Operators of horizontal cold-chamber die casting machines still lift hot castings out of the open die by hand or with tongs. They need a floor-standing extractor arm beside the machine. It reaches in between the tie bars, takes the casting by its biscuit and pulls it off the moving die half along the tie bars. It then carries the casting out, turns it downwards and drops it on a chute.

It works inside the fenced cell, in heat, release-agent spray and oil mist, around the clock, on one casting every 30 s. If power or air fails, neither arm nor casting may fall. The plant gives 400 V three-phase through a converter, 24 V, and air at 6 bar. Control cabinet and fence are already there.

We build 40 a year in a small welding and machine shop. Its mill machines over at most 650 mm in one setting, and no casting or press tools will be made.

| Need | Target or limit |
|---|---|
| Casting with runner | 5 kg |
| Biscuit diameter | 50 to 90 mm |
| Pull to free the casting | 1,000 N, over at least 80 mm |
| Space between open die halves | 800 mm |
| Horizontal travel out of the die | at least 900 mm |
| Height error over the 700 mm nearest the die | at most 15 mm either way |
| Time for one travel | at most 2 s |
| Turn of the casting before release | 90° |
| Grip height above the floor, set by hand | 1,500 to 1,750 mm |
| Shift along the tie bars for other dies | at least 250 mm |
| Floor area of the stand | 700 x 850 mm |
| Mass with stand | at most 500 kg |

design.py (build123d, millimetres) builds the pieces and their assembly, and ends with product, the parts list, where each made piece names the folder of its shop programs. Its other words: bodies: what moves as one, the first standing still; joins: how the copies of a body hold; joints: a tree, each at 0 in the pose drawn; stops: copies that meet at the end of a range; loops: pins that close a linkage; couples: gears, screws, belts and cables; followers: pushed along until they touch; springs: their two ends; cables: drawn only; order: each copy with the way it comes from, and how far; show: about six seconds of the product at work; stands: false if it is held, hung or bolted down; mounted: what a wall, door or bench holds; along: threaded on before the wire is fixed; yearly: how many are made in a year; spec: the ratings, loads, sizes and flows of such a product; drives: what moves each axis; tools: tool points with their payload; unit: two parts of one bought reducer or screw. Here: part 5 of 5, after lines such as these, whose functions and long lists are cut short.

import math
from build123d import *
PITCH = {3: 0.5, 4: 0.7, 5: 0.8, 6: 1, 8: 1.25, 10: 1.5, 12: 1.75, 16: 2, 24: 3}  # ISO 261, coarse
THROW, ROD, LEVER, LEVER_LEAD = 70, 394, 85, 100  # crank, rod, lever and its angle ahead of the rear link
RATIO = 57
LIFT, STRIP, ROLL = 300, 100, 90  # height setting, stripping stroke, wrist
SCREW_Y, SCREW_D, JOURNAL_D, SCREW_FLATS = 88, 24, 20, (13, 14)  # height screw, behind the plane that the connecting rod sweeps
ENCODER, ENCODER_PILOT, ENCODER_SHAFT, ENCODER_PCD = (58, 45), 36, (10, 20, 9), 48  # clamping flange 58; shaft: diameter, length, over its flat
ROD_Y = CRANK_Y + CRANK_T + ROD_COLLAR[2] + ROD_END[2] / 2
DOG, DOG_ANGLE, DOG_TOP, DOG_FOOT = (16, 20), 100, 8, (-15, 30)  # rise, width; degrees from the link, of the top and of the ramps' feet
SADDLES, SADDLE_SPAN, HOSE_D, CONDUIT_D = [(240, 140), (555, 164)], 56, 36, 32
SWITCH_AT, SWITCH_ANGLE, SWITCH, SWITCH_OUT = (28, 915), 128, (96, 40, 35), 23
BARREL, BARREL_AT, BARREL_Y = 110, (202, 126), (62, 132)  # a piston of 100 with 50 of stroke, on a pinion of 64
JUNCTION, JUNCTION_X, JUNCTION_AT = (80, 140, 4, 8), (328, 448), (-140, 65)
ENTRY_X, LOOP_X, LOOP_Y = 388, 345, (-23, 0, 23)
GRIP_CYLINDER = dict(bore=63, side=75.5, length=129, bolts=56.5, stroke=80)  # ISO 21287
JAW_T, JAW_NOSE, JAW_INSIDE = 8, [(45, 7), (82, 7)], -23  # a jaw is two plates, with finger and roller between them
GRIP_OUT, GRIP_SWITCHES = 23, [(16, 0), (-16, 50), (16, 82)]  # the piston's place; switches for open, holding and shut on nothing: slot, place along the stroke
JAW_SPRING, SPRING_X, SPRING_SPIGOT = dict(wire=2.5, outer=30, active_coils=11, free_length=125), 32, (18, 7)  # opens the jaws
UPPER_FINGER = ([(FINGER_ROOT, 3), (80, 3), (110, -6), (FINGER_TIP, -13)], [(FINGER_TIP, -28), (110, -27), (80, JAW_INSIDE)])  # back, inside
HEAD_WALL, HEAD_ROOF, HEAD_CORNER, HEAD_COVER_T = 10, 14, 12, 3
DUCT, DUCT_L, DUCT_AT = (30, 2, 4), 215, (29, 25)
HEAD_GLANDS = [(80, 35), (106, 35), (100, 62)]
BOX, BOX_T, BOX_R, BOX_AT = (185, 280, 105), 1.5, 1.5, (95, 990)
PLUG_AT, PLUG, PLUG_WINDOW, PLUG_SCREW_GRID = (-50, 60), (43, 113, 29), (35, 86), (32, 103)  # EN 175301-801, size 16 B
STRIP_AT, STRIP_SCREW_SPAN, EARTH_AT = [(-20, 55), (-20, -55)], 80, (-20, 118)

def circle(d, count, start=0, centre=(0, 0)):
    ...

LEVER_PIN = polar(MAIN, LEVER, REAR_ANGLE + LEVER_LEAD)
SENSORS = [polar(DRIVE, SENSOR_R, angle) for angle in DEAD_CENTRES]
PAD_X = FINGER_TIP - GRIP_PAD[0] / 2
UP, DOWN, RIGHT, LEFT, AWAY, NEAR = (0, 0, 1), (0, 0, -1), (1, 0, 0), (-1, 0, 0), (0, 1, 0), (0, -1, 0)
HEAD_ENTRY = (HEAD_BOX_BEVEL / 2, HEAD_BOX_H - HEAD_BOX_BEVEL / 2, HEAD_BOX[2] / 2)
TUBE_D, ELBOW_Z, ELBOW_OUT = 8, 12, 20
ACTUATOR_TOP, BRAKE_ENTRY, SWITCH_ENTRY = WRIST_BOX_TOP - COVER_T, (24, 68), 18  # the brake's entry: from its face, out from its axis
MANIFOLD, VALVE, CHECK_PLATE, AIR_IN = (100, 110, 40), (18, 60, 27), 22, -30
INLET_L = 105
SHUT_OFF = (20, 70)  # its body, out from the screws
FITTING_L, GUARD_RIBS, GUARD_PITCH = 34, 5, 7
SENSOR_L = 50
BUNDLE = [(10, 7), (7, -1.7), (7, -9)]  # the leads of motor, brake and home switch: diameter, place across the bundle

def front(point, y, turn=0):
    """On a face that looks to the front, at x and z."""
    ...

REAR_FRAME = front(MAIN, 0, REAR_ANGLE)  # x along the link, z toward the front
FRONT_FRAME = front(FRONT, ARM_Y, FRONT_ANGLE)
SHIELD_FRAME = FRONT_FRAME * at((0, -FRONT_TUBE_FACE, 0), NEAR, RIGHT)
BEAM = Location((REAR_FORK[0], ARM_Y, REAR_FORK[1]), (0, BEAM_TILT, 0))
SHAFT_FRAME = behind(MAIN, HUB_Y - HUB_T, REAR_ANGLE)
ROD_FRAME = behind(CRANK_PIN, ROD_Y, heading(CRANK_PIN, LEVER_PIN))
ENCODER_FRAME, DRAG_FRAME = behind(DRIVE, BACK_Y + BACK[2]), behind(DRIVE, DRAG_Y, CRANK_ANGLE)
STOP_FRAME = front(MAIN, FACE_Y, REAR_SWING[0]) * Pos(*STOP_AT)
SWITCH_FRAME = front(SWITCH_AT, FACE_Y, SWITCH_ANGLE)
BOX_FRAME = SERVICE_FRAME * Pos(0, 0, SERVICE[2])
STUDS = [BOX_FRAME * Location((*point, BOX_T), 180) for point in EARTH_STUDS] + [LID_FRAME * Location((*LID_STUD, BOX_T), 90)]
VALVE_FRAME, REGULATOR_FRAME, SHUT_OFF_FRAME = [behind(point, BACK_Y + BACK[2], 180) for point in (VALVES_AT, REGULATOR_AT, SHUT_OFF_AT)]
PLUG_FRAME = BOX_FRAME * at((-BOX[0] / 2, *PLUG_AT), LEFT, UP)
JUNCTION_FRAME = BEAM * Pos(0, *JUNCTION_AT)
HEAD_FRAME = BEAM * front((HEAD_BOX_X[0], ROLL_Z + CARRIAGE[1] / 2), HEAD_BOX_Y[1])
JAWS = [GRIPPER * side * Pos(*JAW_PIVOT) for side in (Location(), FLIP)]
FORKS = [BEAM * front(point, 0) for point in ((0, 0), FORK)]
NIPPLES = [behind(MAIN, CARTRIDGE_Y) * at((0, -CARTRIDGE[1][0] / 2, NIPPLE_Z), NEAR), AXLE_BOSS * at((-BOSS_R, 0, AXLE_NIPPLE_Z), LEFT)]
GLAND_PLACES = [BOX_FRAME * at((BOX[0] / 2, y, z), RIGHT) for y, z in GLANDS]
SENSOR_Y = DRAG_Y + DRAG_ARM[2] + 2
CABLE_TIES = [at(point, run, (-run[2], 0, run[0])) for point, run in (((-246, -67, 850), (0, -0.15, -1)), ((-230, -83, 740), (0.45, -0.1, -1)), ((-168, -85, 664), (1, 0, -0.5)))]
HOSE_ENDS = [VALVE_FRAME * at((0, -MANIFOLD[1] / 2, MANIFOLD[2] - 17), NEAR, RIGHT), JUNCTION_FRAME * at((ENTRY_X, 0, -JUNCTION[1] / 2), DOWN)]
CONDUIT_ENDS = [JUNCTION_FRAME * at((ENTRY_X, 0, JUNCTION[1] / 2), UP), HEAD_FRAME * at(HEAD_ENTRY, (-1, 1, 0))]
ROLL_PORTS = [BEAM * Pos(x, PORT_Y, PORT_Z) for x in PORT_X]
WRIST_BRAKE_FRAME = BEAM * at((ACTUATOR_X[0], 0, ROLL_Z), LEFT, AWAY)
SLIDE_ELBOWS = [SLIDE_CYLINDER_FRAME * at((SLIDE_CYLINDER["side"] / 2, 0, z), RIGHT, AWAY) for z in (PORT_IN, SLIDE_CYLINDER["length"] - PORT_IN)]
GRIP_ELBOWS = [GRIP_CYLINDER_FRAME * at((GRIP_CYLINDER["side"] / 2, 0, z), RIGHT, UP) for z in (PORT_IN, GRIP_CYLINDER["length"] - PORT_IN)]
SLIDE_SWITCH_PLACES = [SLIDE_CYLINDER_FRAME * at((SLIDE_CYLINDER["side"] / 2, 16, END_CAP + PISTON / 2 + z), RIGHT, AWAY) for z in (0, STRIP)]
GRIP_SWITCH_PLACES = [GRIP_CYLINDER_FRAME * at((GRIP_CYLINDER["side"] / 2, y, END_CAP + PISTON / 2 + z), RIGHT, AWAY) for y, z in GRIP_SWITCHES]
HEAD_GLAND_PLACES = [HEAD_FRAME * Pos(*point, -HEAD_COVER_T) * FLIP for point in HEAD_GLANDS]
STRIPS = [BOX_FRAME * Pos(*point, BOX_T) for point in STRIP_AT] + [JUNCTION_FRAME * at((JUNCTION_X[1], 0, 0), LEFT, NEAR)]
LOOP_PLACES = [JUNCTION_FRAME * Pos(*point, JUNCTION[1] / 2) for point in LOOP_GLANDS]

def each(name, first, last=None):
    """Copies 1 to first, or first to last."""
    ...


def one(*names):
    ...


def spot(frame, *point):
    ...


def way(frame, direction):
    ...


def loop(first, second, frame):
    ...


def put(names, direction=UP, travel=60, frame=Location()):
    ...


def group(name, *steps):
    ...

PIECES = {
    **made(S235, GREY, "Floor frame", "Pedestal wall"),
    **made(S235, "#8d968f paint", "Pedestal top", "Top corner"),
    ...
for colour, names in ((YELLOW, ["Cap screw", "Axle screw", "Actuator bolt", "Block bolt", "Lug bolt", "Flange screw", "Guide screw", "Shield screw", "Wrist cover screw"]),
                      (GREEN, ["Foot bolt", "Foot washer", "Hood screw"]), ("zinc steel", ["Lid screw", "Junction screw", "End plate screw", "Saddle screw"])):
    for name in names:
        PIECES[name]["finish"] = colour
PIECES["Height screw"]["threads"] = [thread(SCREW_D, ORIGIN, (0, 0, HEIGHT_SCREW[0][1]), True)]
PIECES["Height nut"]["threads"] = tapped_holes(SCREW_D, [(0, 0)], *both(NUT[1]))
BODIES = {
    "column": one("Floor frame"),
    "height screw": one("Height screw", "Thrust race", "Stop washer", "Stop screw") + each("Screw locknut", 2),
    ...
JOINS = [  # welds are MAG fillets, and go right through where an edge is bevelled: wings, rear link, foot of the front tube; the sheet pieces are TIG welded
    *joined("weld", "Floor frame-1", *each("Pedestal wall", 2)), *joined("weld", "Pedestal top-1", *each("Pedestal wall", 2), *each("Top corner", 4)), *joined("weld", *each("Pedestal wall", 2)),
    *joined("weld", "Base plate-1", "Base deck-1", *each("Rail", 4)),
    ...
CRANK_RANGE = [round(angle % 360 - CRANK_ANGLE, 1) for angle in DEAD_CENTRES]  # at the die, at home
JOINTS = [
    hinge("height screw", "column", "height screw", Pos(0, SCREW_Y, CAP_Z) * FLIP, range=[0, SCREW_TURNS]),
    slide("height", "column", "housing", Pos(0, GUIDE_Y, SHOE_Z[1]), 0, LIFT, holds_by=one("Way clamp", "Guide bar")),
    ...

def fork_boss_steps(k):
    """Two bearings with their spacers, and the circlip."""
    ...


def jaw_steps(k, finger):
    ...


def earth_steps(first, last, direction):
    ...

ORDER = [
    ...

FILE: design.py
    group("housing", put("Housing plate-1"), put(each("Guide shoe", 4), AWAY), put(each("Cover rail", 2) + one("Stop block"), NEAR),
          put("Rear wing-1", LEFT), put("Pivot wing-1", RIGHT), put(one("Wing brace", "Service plate"), AWAY), put("Buffer-1", AWAY, 20, STOP_FRAME),
          put(one("Reducer case", "Reducer input", "Reducer output"), AWAY), put(each("Reducer screw", 8), AWAY),
          group("crank", put("Crank-1"), put("Rod pin-1", NEAR)), put("@crank", AWAY), put(each("Crank screw", 6), AWAY),
          group("motor", put("Motor adapter-1"), put(one("Motor stator", "Motor rotor"), NEAR), put(each("Motor screw", 4), AWAY, 40),
                put(one("Brake body", "Brake disc"), NEAR, 90), put(each("Brake screw", 3), NEAR, 70)),
          put("@motor", NEAR), put(each("Adapter screw", 4), NEAR, 290),
          group("main bearing", put("Bearing housing-1"), put("Grease nipple-1"), put(one("Bearing cup", "Bearing cone"), NEAR), put("Shaft seal-1", NEAR)),
          put("@main bearing", AWAY, 110), put(each("Housing screw", 6), AWAY),
          group("rear link", put("Link shank-1"), put("Link hub-1", LEFT, 30, REAR_FRAME), put("Pivot boss-1", RIGHT, 30, REAR_FRAME),
                group("main shaft", put("Main shaft-1"), put("Hub key-1", RIGHT, 20, SHAFT_FRAME)), put("@main shaft", AWAY, 40), *fork_boss_steps(1),
                put("Switch dog-1", NEAR), put("Dog screw-1", RIGHT, 30, REAR_FRAME * Rot(0, 0, DOG_ANGLE))),
          put("@rear link", NEAR, 150), put("Cone spacer-1", AWAY, 120), put(["Bearing cup-2", "Bearing cone-2"], AWAY, 90), put("Seal sleeve-1", AWAY, 70), put("Shaft seal-2", AWAY),
          put("Lever key-1", RIGHT, 20, SHAFT_FRAME), group("lever", put("Lever-1"), put("Rod pin-2", NEAR)), put("@lever", AWAY), put("Tab washer-1", AWAY, 20), put("Shaft nut-1", AWAY, 20),
          group("rod", put("Connecting rod-1"), put("Rod nut-1", LEFT, 40, ROD_FRAME), put("Rod nut-2", RIGHT, 40, ROD_FRAME),
                put(one("Rod end", "Rod end ball"), LEFT, 30, ROD_FRAME), put(["Rod end-2", "Rod end ball-2"], RIGHT, 30, ROD_FRAME)),
          put(each("Rod collar", 2), AWAY), put("@rod", AWAY), put(each("Rod washer", 2), AWAY, 20), put(each("Rod bolt", 2), AWAY, 30),
          put("Stub axle-1", NEAR, 90), put("Axle washer-1", AWAY), put("Axle nut-1", AWAY)),
    {"put": ["@housing"], "path": [[0, -15, 0], [13, 0, 0], [0, -285, 0]]}, put(each("Gib strip", 2), AWAY, 20),
    put(each("Way clamp", 4), AWAY, 20), put(each("Clamp washer", 4), AWAY, 20), put(each("Clamp screw", 4), AWAY),
    group("lower gib", put("Gib screw-1"), put("Gib nut-1", RIGHT)), group("upper gib", put("Gib screw-2"), put("Gib nut-2", LEFT)), put("@lower gib", LEFT, 45), put("@upper gib", RIGHT, 45),
    group("height screw", put("Height screw-1"), put("Height nut-1", DOWN, 50), put("Stop washer-1", DOWN), put("Stop screw-1", DOWN)),
    {"put": ["@height screw"], "path": [[0, 0, -70], [0, 80, 0]]}, put(one("Thrust washer", "Thrust race")), put("Screw locknut-1"), put("Screw locknut-2"),
    group("back plate", put("Back plate-1"), put(one("Encoder body", "Encoder shaft"), AWAY, 40), put(each("Encoder screw", 3), NEAR, 20),
          put(each("Crank switch", 2), AWAY), put(each("Switch nut", 2), NEAR), put(each("Switch nut", 3, 4), AWAY), put("Drag arm-1", NEAR, 15), put("Drag screw-1", LEFT, 15, DRAG_FRAME)),
    put(each("Tie spacer", 4), AWAY), put("@back plate", AWAY), put(each("Tie washer", 4), AWAY, 20), put(each("Tie bolt", 4), AWAY, 170), put(each("Nut screw", 2), AWAY),
    group("switch bracket", put("Switch bracket-1"), put("Bracket rib-1", NEAR)),
    put("@switch bracket", NEAR), put(each("Bracket bolt", 2), NEAR), put(one("Home switch", "Switch lever"), NEAR), put(each("Switch screw", 2), NEAR, 50, SWITCH_FRAME),
    group("front link", put("Front tube-1"), put("Pivot boss-2", RIGHT, 30, FRONT_FRAME), put("Axle boss-1", LEFT, 30, FRONT_FRAME), *fork_boss_steps(2),
          put(one("Axle cup", "Axle cone"), AWAY, 40), put("Axle seal-1", AWAY, 20), put("Grease nipple-2", UP, 20, NIPPLES[1])),
    put("@front link", NEAR, 150), put("Axle inner spacer-1", NEAR, 120), put(["Axle cup-2", "Axle cone-2"], NEAR, 40), put("Pivot ring-1", NEAR), put("Axle seal-2", NEAR),
    put("Axle cap-1", NEAR), put("Axle screw-1", NEAR),
    put("Hose shield-1", UP, 30, SHIELD_FRAME), put(each("Shield screw", 3), UP, 20, SHIELD_FRAME), put(each("Hose saddle", 2), DOWN, 20, SHIELD_FRAME), put(each("Saddle screw", 4), DOWN, 20, SHIELD_FRAME),
    group("beam", put("Beam plate-1"), put("Fork pad-1", DOWN, 20, BEAM), put(each("Fork cheek", 4), DOWN, 20, BEAM),
          group("roll unit", put("Roll tube-1"), put("Bearing block-1", LEFT, 20, BEAM), put("Bearing block-2", RIGHT, 20, BEAM),
                put(one("Wrist outer ring", "Wrist inner ring"), LEFT, 30, BEAM), put("Wrist shaft-1", RIGHT, 520, BEAM), put(["Wrist outer ring-2", "Wrist inner ring-2"], RIGHT, 70, BEAM),
                put("Wrist circlip-1", LEFT, 140, BEAM), put("Wrist sleeve-1", RIGHT, 50, BEAM), put(each("Rotor key", 2) + one("Arm key"), AWAY, 20)),
          put("@roll unit", UP, 30, BEAM), put(one("Wrist actuator", "Wrist rotor"), LEFT, 130, BEAM), put(each("Block bolt", 4) + each("Actuator bolt", 4), DOWN, 40, BEAM),
          put(one("Wrist brake body", "Wrist brake hub"), LEFT, 60, BEAM), put(each("Wrist brake screw", 4), LEFT, 70, BEAM), put(each("Straight fitting", 2), UP, 20, BEAM),
          group("wrist cover", put("Wrist cover-1"), put("Wrist cover end-1", LEFT, 20, BEAM), put("Rating plate-1", NEAR, 20)),
          put("@wrist cover", LEFT, 140, BEAM), put(each("Wrist cover screw", 4), UP, 20, BEAM)),
    put("@beam", UP, 150, BEAM), put(each("Pivot pin", 2), NEAR, 180),
    put(["Pivot shim-2", "Pivot shim-4"], NEAR, 40), put(["Pivot shim-1", "Pivot shim-3"], AWAY, 40), put(["Pin cap-1", "Pin cap-3"], NEAR), put(["Pin cap-2", "Pin cap-4"], AWAY),
    put(each("Cap screw", 4) + each("Cap screw", 9, 12), NEAR, 25), put(each("Cap screw", 5, 8) + each("Cap screw", 13, 16), AWAY, 25),
    group("junction box", put("Junction box-1"), put("Junction end-1", RIGHT, 20, BEAM), put("Junction lug-1", AWAY),
          put("Terminal strip-3", LEFT, 130, BEAM), put(each("Strip screw", 5, 6), LEFT, 130, BEAM), put(each("Cable gland", 7, 9), UP, 20, BEAM),
          put("Guarded fitting-1", UP, 20, BEAM), put("Hose fitting-2", DOWN, 20, BEAM), put("Junction lid-1", LEFT, 20, BEAM), put(each("Junction screw", 2), LEFT, 140, BEAM)),
    put("@junction box", NEAR, 100), put(each("Lug bolt", 2), UP, 100, BEAM),
    group("arm", put("Arm tube-1"), put("Arm hub-1", LEFT, 20, BEAM), put("Arm flange-1", RIGHT, 20, BEAM)),
    put("@arm", RIGHT, 40, BEAM), put("End washer-1", RIGHT, 160, BEAM), put("End screw-1", RIGHT, 190, BEAM),
    group("head", put("Rear end plate-1"), put(one("Slide cylinder", "Slide piston") + each("Reed switch", 2), NEAR), put(each("Cylinder screw", 4), AWAY), put(each("Elbow", 2), RIGHT, 20, BEAM),
          put(each("Guide rod", 2), NEAR), put(each("Guide screw", 2), AWAY),
          group("carriage", put("Carriage-1"), put(each("Carriage bush", 2), AWAY, 30), put(each("Carriage bush", 3, 4), NEAR, 30)),
          put("@carriage", NEAR, 240), put("Carriage screw-1", NEAR, 130), put("Front end plate-1", NEAR), put(each("Guide screw", 3, 4), NEAR),
          put("Slide plate-1", LEFT, 20, BEAM), put(each("End plate screw", 4), LEFT, 30, BEAM),
          put("Inner cheek-1", RIGHT, 20, BEAM), put(each("Cheek screw", 4), RIGHT, 40, BEAM), put(each("Jaw washer", 2), RIGHT, 20, BEAM),
          put("Crosshead-1", RIGHT, 40, BEAM),
          jaw_steps(1, "Upper finger-1"), jaw_steps(2, "Lower finger-1"), put("@jaw 2", RIGHT, 40, BEAM), put("Jaw spring-1", UP, 20, BEAM), put("@jaw 1", UP, 30, BEAM),
          put(each("Jaw washer", 3, 4), RIGHT, 20, BEAM), put("Outer cheek-1", RIGHT, 20, BEAM), put(each("Jaw pin", 2), RIGHT, 90, BEAM),
          put(one("Grip cylinder", "Grip piston") + each("Grip switch", 3), AWAY, 60), put(each("Grip screw", 4), AWAY, 145), put(each("Elbow", 3, 4), UP, 15, BEAM),
          put("Head box-1", UP, 20, BEAM), *[{"put": [screw], "path": [way(BEAM, (0, 0, 27)), [0, 70, 0]]} for screw in each("Head screw", 2)],
          put("Conduit fitting-1", UP, 20, CONDUIT_ENDS[1]),
          group("duct", put("Head cover-1"), put("Trailing duct-1", AWAY), put(each("Cable gland", 10, 12), AWAY), put(each("Gland nut", 7, 9), NEAR)),
          {"put": ["@duct"], "path": [[0, 10, 0], [0, 0, 100]]}, put(each("Cover screw", 3), AWAY, 20)),
    put("@head", RIGHT, 40, BEAM), put(each("Flange screw", 6), LEFT, 30, BEAM),
    put(one("Valve terminal", "Filter regulator", "Shut-off valve"), AWAY), put(each("Valve screw", 2) + each("Regulator screw", 4), AWAY), put("Hose fitting-1", DOWN, 20),
    group("terminal box", put("Terminal box-1"), *earth_steps(1, 2, LEFT), put(each("Cable gland", 6), NEAR, 12), put(each("Gland nut", 6), AWAY, 10), put("Supply socket-1", AWAY, 20), put(each("Socket screw", 4), AWAY, 15)),
    put("@terminal box", LEFT), put(each("Standoff", 4), LEFT, 120), put(each("Terminal strip", 2) + ["Earth lock washer-4"], LEFT, 120),
    put(each("Strip screw", 4) + one("Earth screw"), LEFT, 120),
    group("lid", put("Terminal lid-1"), *earth_steps(3, 3, RIGHT)), put("@lid", LEFT), put(each("Lid screw", 4), LEFT), put("Supply plug-1", AWAY), {"put": each("Cable tie", 3), "in_place": "tied"},
    group("hood", put("Hood-1"), put("Hood end-1", NEAR), put("Hood rib-1", LEFT)), put("@hood", NEAR, 300), put(each("Hood screw", 2), LEFT, 20), put(each("Hood screw", 3, 4), RIGHT, 20),
]


def via(body, frame, point, direction):
    return [body, spot(frame, *point), way(frame, Vector(direction).normalized())]


def run(body, frame, *stops):
    return [via(body, frame, *stop) for stop in stops]


def cable(d, finish, *through):
    return {"d": d, "finish": finish, "through": list(through)}


def from_terminal(k, pole):
    """From that pole of a terminal strip out through gland k."""
    return [via("housing", BOX_FRAME, (STRIP_AT[0][0] + 8, pole, BOX_T + 7), RIGHT), *run("housing", GLAND_PLACES[k], ((0, 0, -10), UP), ((0, 0, 22), UP))]


def bundled(k):
    return [via("housing", tie, (BUNDLE[k][1], 0, 0), UP) for tie in CABLE_TIES]


def into_elbow(body, place):
    return run(body, place, ((ELBOW_OUT + 4, 0, ELBOW_Z), LEFT), ((8, 0, ELBOW_Z), LEFT))


def into_tag(k):
    return via("housing", STUDS[k], (20, 0, 3), LEFT)


def from_hose(x, y):
    return via("beam", JUNCTION_FRAME, (ENTRY_X + x, y, -JUNCTION[1] / 2), UP)


def to_conduit(x, y):
    return via("beam", JUNCTION_FRAME, (ENTRY_X + x, y, JUNCTION[1] / 2), UP)


def from_conduit(across, z):
    return via("carriage", HEAD_FRAME, (HEAD_ENTRY[0] + across, HEAD_ENTRY[1] + across, HEAD_ENTRY[2] + z), (1, -1, 0))


def over_beam(k, apex):
    """Out of the junction box through gland k, and over the top of a loop."""
    return [*run("beam", LOOP_PLACES[k], ((0, 0, -12), UP), ((0, 0, 30), UP)), via("beam", BEAM, *apex)]


def to_wrist(pole, side):
    """From that pole of the junction box's strip, as one of two leads through the third gland, and down behind the beam."""
    return [via("beam", STRIPS[2], (-8, pole, 7), (-1, 0, 1)), via("beam", JUNCTION_FRAME, (ENTRY_X + side, 22, 5 + side), (-1, 0, 0.3)),
            *run("beam", LOOP_PLACES[2], ((side, 0, -12), UP), ((side, 0, 30), UP)), *run("beam", BEAM, ((355 + side, -20, 246), (0.2, 1, 0)), ((385 + side, 68, 180), DOWN))]


def through_duct(x, y):
    return run("carriage", HEAD_FRAME, *[((DUCT_AT[0] + x, DUCT_AT[1] + y, z), DOWN) for z in (-HEAD_COVER_T, -HEAD_COVER_T - DUCT_L)])


def through_cover(k, x=0, y=0):
    inside = (HEAD_GLANDS[k][0] - 24 + x, HEAD_GLANDS[k][1] + 5 + y, 34 + x)
    return [via("carriage", HEAD_FRAME, inside, (1, -0.3, -0.2)), *run("carriage", HEAD_GLAND_PLACES[k], ((x, -y, -8), UP), ((x, -y, 24), UP))]


WORLD = Location()
WHITE, PALE, SLATE, BLACK, BLUE, LEMON, EARTH = "#e4e2ee plastic", "#b9b6c6 plastic", "#5d5a58 plastic", "black plastic", "#2f62b5 plastic", "#d8dc3c plastic", "#9db82e plastic"
SADDLE_STOPS = [((x, y, -HOSE_D / 2), (1, 0.07, 0)) for x, y in SADDLES]
# The control cabinet stands apart. Its multicore ends at the supply plug and brings these rails to the terminal strips:
#   400 V three-phase from a 1.1 kW frequency converter behind a 6 A breaker, 1.9 A, 3.8 A peak: the motor, 4 x 1.5 mm2, with two more
#   cores from its thermal protector to the converter.
#   24 V switched by the safety relay, 2.4 A, fused at 4 A: the motor's brake (1.25 A, converter's brake output), the wrist's brake (1 A, PLC output;
#   by way of the valve terminal, the main hose and the junction box's strip) and the shut-off valve, 2 x 1 mm2 each.
#   24 V control, 0.8 A, fused at 1 A: the valve terminal's coils (three of six at a time), its bus node and the encoder; the home and pressure
#   switches, each to a PLC input.
#   Earth: from the plug to a stud in the box, and by a pole of the strip to the motor; a lead joins box and lid, the earth screw box and frame.
# The encoder is on the node's bus and gives the crank's angle, also after a stop: the ramps, the waiting place and the place of release go by it.
# The node reads the two crank switches, which confirm the ends, and, through hose and conduit, two switches each of wrist and slide and three of
# the gripper. The die may close only if the gripper said "holding" all the way out; "shut on nothing" stops the cell.
# An emergency stop takes the converter's torque off, drops both brakes and vents the supply. The wrist's brake then holds the head for any length of
# time, and pilot-operated check valves lock the air in wrist, slide and gripper. At a restart the shut-off valve fills the lines slowly, and the
# wrist's brake is lifted only when its actuator has pressure. Each line runs: port, meter-out throttle, tube, check valve, valve.
# The extractor works inside the fence of its casting cell, whose doors open the same circuit; links and crank have no guards of their own.
# Air, 6 bar: supply hose, filter regulator, shut-off valve, valve terminal; six 8 mm tubes run in the main hose and four on in the conduit.
CABLES = [
    cable(20, "#a9a8b8 plastic", via("housing", PLUG_FRAME, (0, -66, PLUG[2] + 12), NEAR), via("housing", WORLD, (-300, 232, 690), (-0.25, 0, -1)),
          *run("column", WORLD, ((-400, 240, 200), (-0.2, 0.1, -1)), ((-420, 420, 10), AWAY), ((-420, 700, 10), AWAY))),  # supply
    *[cable(6, finish, *run("housing", BOX_FRAME, ((-BOX[0] / 2 + 14, y, PLUG_AT[1]), RIGHT), *rest)) for finish, y, rest in (
        (BLACK, -25, [((-52, 10, 34), (0.1, 1, -0.7)), ((STRIP_AT[0][0] - 8, 43, BOX_T + 7), RIGHT)]),  # motor, brake and home switch cores
        (BLUE, -45, [((-53, -52, 34), (0.2, -0.3, -1)), ((STRIP_AT[1][0] - 8, -59, BOX_T + 7), RIGHT)]))],  # valve and bus cores
    cable(4, EARTH, *run("housing", BOX_FRAME, ((-BOX[0] / 2 + 14, -85, PLUG_AT[1]), RIGHT), ((-58, -100, 42), (0, -0.7, -1)), ((-56, -118, 16), (0.3, -0.2, -1))), into_tag(0)),  # earth
    cable(4, EARTH, via("housing", STUDS[1], (20, 0, 3), RIGHT), *run("housing", BOX_FRAME, ((-4, -120, 20), UP), ((-10, -60, 75), (-0.2, 1, 0.2)), ((-35, -45, 88), (-1, -1, 0)), ((0, -85, 94), RIGHT)), into_tag(2)),  # the lid's earth
    cable(10, WHITE, *from_terminal(5, 35), via("housing", WORLD, (-236, -54, 980), (-0.2, -0.2, -1)), *bundled(0),
          *run("housing", WORLD, ((-112, -88, 660), (1, -0.1, -0.1)), ((-80, -126, 628), (0.2, -1, -1)), ((-25, -175, 570), RIGHT))),  # motor
    cable(7, PALE, *from_terminal(1, 59), via("housing", WORLD, (-250, -52, 975), (0.2, -0.2, -1)), *bundled(1),
          *run("housing", WORLD, ((-112, -95, 650), (1, -0.15, 0)), ((-88, -150, 655), NEAR), ((-86, -270, 660), NEAR), ((-44, -312, 660), RIGHT))),  # brake

    cable(7, WHITE, *from_terminal(2, 19), via("housing", WORLD, (-256, -54, 915), (0, -0.2, -1)), *bundled(2),
          *run("housing", WORLD, ((-112, -78, 646), (1, 0, 0.25)), ((-66, -89, 684), (1, -0.3, 1.4)), ((5, -93, 729), (1, 0, 0.15)), ((48, -93, 753), (0.45, 0, 1)), ((68, -102, 815), (0.2, -0.2, 1))),
          via("housing", SWITCH_FRAME, (-SWITCH[0] / 2 - 12, 0, SWITCH_OUT + SWITCH[2] / 2), RIGHT)),  # home switch
    cable(9, PALE, *from_terminal(0, -27), *run("housing", WORLD, ((-216, -36, 1040), (0.4, 0.4, -1)), ((-208, -24, 960), DOWN), ((-208, -12, 860), (0, 0.4, -1)), ((-206, 70, 826), AWAY),
                                                ((-160, 160, 870), (1, 0.4, 0.7)), ((20, 160, 1000), RIGHT), ((68, 145, 955), DOWN))),  # valve terminal
    *[cable(6, finish, *from_terminal(k, pole), *run("housing", WORLD, ((x, -42, z), DOWN), ((x + 6, 8, 820), (0.1, 1, -0.7)), ((end, 86, 762), (0, 0.6, -1)), ((end, 106, 726), DOWN)))
      for finish, k, pole, x, z, end in ((PALE, 3, -67, -243, 884, -218), (BLACK, 4, -83, -228, 856, -202))],  # shut-off valve and pressure switch
    *[cable(5, BLACK, *run("housing", WORLD, ((x, SENSOR_Y + SENSOR_L, z), AWAY), ((x + 4, 170, z + 45), UP), ((end, 178, 810), UP), ((end, 135, 845), UP)))
      for (x, z), end in zip(sorted(SENSORS), (46, 56))],  # crank switches
    cable(6, BLACK, via("housing", ENCODER_FRAME, (ENCODER[0] / 2 + 18, 0, ENCODER[1] - 12), RIGHT), *run("housing", WORLD, ((97, 160, 692), (0, 0.3, 1)), ((68, 175, 790), UP), ((65, 135, 845), UP))),  # encoder
    cable(18, "#454a48 rubber", via("housing", REGULATOR_FRAME, (INLET_L, 0, 30), RIGHT), via("housing", WORLD, (-340, 145, 712), (-1, 0, -1)),
          *run("column", WORLD, ((-450, 170, 300), (-0.1, 0.1, -1)), ((-460, 420, 9), AWAY), ((-460, 700, 9), AWAY))),  # air supply
    cable(10, BLUE, via("housing", REGULATOR_FRAME, (-40, 0, 30), LEFT), *run("housing", WORLD, ((-34, 178, 752), (0, 1, -0.5)), ((-75, 210, 728), (-1, 0, -0.3)), ((-170, 202, 705), (-1, -0.2, -0.1))),
          via("housing", SHUT_OFF_FRAME, (sum(SHUT_OFF) / 2, 11, 40), DOWN)),
    cable(10, BLUE, via("housing", SHUT_OFF_FRAME, (sum(SHUT_OFF) / 2, -11, 40), UP), *run("housing", WORLD, ((-165, 215, 679), (1, 0.3, 0)), ((-15, 222, 770), UP), ((-18, 165, 848), (0.1, -1, 0.7))),
          via("housing", VALVE_FRAME, (MANIFOLD[0] / 2 + 15, AIR_IN, MANIFOLD[2] / 2), LEFT)),
    cable(HOSE_D, "#a9bf6e rubber", *run("housing", HOSE_ENDS[0], ((0, 0, 10), UP), ((0, 0, 50), UP)), *run("housing", WORLD, ((134, 160, 620), (0.6, 0, -1)), ((255, 30, 505), (0.3, -1, -0.1))),
          via("housing", WORLD, (318, -170, 505), (0.3, -1, 0.3)), *run("front link", SHIELD_FRAME, ((-10, 116, -26), (1, 0.2, 0.05)), *SADDLE_STOPS, ((710, 202, -68), (1, -0.1, -0.15))),
          *run("beam", HOSE_ENDS[1], ((0, 0, 45), DOWN), ((0, 0, 10), DOWN))),  # main hose; the bow above the upper saddle is the slack that the die asks
    cable(CONDUIT_D, "#b5b36a plastic", *run("beam", CONDUIT_ENDS[0], ((0, 0, 10), UP), ((0, 0, FITTING_L + GUARD_RIBS * GUARD_PITCH), UP)), via("beam", BEAM, (405, -66, 298), (0.4, 0.9, 0.25)),
          via("carriage", BEAM, (635, 108, 286), (0.7, -0.7, 0)), *run("carriage", CONDUIT_ENDS[1], ((0, 0, FITTING_L), DOWN), ((0, 0, 10), DOWN))),  # wrist conduit: it bows out over the beam, 760 long where roll and strip together ask 715; it is corrugated
    *[cable(TUBE_D, BLUE, from_hose(x, y), to_conduit(x, y)) for x in (0, 7.5) for y in (-4.2, 4.2)],  # air for the head
    cable(5, BLACK, from_hose(0, -10), via("beam", STRIPS[2], (8, 12, 7), (-1, 0.6, -0.8))), cable(5, BLACK, via("beam", STRIPS[2], (-8, 12, 7), (-1, 0.6, 0.8)), to_conduit(0, 10)),  # switch signals
    cable(TUBE_D, LEMON, from_hose(-7.5, -4.2), *over_beam(0, ((222, -28, 283), (-0.8, 1, 0))), *run("beam", ROLL_PORTS[0], ((0, 0, 28), DOWN), ((0, 0, 6), DOWN))),  # wrist up
    cable(TUBE_D, BLACK, from_hose(-7.5, 4.2), *over_beam(1, ((240, -16, 284), (-0.8, 1, 0))), *run("beam", ROLL_PORTS[1], ((0, 0, 28), DOWN), ((0, 0, 6), DOWN))),  # wrist down
    cable(5, SLATE, *to_wrist(-4, -2.6), *run("beam", BEAM, ((330, 88, 130), (-1, 0.2, -0.3)), ((BARREL_AT[0] + BARREL / 2 + SWITCH_ENTRY, sum(BARREL_Y) / 2, BARREL_AT[1]), LEFT))),  # wrist switches
    cable(5, SLATE, *to_wrist(-12, 2.6), *run("beam", BEAM, ((325, 82, 92), (-1, 0.15, -0.5)), ((202, 96, 64), LEFT), ((134, 100, 96), (-0.4, -0.1, 1))),
          via("beam", WRIST_BRAKE_FRAME, (BRAKE_ENTRY[1], 0, BRAKE_ENTRY[0]), LEFT)),  # wrist brake
    cable(TUBE_D, LEMON, from_conduit(-3, 4), *through_duct(6, -6), via("carriage", BEAM, (877, 170, 207), RIGHT), via("head", BEAM, (904, 136, 200), (-0.1, -1, -0.4)),
          *into_elbow("head", SLIDE_ELBOWS[0])),  # strip out
    cable(TUBE_D, LEMON, from_conduit(-3, -4), *through_duct(6, 6), via("carriage", BEAM, (882, 184, 219), RIGHT),
          *run("head", BEAM, ((916, 140, 214), (0, -1, -0.2)), ((892, -8, 180), (-0.2, -1, -0.1))), *into_elbow("head", SLIDE_ELBOWS[1])),  # strip back
    *[cable(3, BLACK, from_conduit(-6, y / 3), *through_duct(-6, y), *run("carriage", BEAM, *slack), *run("head", BEAM, *on), via("head", place, (2, -10, 3), (-1, 0.3, -0.15)))
      for place, y, slack, on in zip(SLIDE_SWITCH_PLACES, (6, -6), (
          [((806, 174, 214), LEFT), ((778, 116, 219), (-0.1, -1, 0))], [((850, 156, 190), (1, 0, -0.8))]), (
          [((776, 62, 196), DOWN), ((776, 104, 172), (0, 1, -0.2)), ((828, 148, 166), RIGHT), ((880, 112, 163), (0.1, -1, -0.1))],
          [((880, 118, 178), (0.1, -1, 0)), ((879, 30, 166), (0, -1, -0.3))]))],  # slide switches
    cable(TUBE_D, LEMON, from_conduit(3, 4), *through_cover(0), via("carriage", BEAM, (922, 20, 192), (0.4, 0.9, -0.7)), *into_elbow("carriage", GRIP_ELBOWS[0])),  # grip shut
    cable(TUBE_D, LEMON, from_conduit(3, -4), *through_cover(1), via("carriage", BEAM, (932, -39, 181), (0.3, -0.4, -1)), *into_elbow("carriage", GRIP_ELBOWS[1])),  # grip open
    *[cable(3, BLACK, from_conduit(6, 3.2 * (k - 1)), *through_cover(2, x, y), via("carriage", BEAM, (out, -14, 208 + 4 * k), (0.3, 0.8, -1)), via("carriage", place, (0, 11, 4), (0, -1, -0.4)))
      for k, (place, (x, y), out) in enumerate(zip(GRIP_SWITCH_PLACES, circle(3.8, 3, 90), (940, 958, 932)))],  # gripper switches
]

product = {
    "name": "Linkage extractor for a die casting machine",
    "yearly": 40,
    "pieces": PIECES,
    "bodies": BODIES,
    "joins": JOINS,
    "joints": JOINTS,
    "loops": [loop("rod", "rear link", front(LEVER_PIN, ROD_Y)), loop("beam", "front link", FORKS[1]),
              {**loop("drag arm", "crank", DRAG_FRAME * Pos(THROW, 0, 3)), "type": "slot", "along": way(DRAG_FRAME, RIGHT)}],
    "couples": [{"follows": "motor", "drive": "stroke", "ratio": -RATIO, "between": one("Reducer input", "Reducer output"), "unit": True},
                {"follows": "height", "drive": "height screw", "ratio": PITCH[SCREW_D] / 360, "between": one("Height nut", "Height screw")}],
    "followers": [{"joint": "switch lever", "between": one("Switch lever", "Switch dog"), "toward": -1},
                  *[{"joint": joint, "between": [f"Roller ring-{k}", "Crosshead-1"], "toward": 1} for k, joint in ((1, "upper jaw"), (2, "lower jaw"))]],
    "springs": [{"copy": "Jaw spring-1", "from": ["lower jaw", spot(JAWS[1], SPRING_X, JAW_INSIDE, 0)], "to": ["upper jaw", spot(JAWS[0], SPRING_X, JAW_INSIDE, 0)]}],
    "stops": [{"joint": "height", "at": 0, "between": one("Height nut", "Stop washer")}, {"joint": "height", "at": LIFT, "between": one("Height nut", "Column cap")},
              *[{"joint": "strip", "at": end, "between": one("Slide piston", "Slide cylinder")} for end in (0, STRIP)],
              *[{"joint": "grip", "at": end - GRIP_OUT, "between": one("Grip piston", "Grip cylinder")} for end in (0, GRIP_CYLINDER["stroke"])]],
    # With ramps of 0.6 s at the die and 0.15 s at home, a stroke with 5 kg takes 1.6 s and asks about 330 N m of the crank, 180 N m on average.
    # That puts 500 N m on the main shaft and 10 kN in the rod; a stop by the brake, up to 1100 N m and 21 kN, which tilts the reducer with 1900 N m.
    # After its bushes' friction the slide pulls about 1300 N. The wrist carries 48 N m, and 67 N m with the slide out: half of what it gives.
    # The seats of lever and link hub carry the stroke's torque by their fit, and the keys back them.
    "drives": [{"joint": "stroke", "by": one("Motor stator", "Motor rotor"), "rated": 250, "peak": 500, "speed": 147, "brake": True},  # 5.1 N m x 57 x 0.86
               {"joint": "wrist", "by": one("Wrist actuator", "Wrist rotor"), "rated": 135, "peak": 135, "speed": 130, "brake": True},  # 4710 N x 32 mm x 0.9
               {"joint": "strip", "by": one("Slide cylinder", "Slide piston"), "rated": 1575, "peak": 1750, "speed": 250},
               {"joint": "grip", "by": one("Grip cylinder", "Grip piston"), "rated": 1680, "peak": 1870, "speed": 150}],
    "tools": [{"on": "Upper finger-1", "at": spot(JAWS[0], PAD_X, UPPER_FINGER[1][0][1], 0), "payload_kg": 5}],
    "cables": CABLES,
    "order": ORDER,
    # It lets go at stroke 0, by the encoder, where the casting falls 275 clear of the lower pivot; then it waits at home.
    "show": [{"move": {"grip": -GRIP_OUT}, "seconds": 0.2}, {"move": {"stroke": CRANK_RANGE[0]}, "seconds": 1.1}, {"move": {"strip": STRIP}, "seconds": 0.4},
             {"move": {"grip": 26}, "seconds": 0.4}, {"move": {"strip": 0}, "seconds": 0.5}, {"move": {"stroke": 0}, "seconds": 1.1},
             {"move": {"wrist": ROLL}, "seconds": 0.7}, {"move": {"grip": -GRIP_OUT}, "seconds": 0.4}, {"move": {"wrist": 0}, "seconds": 0.7},
             {"move": {"stroke": CRANK_RANGE[1]}, "seconds": 0.7}, {"move": {"stroke": 0, "grip": 0}, "seconds": 0.7}],
    "stands": False,
    "mounted": one("Floor frame"),
    "spec": {"grams": 380000, "volts": 400, "watts": 750, "loads": [{"joint": "strip", "newtons": 1000}]},
}
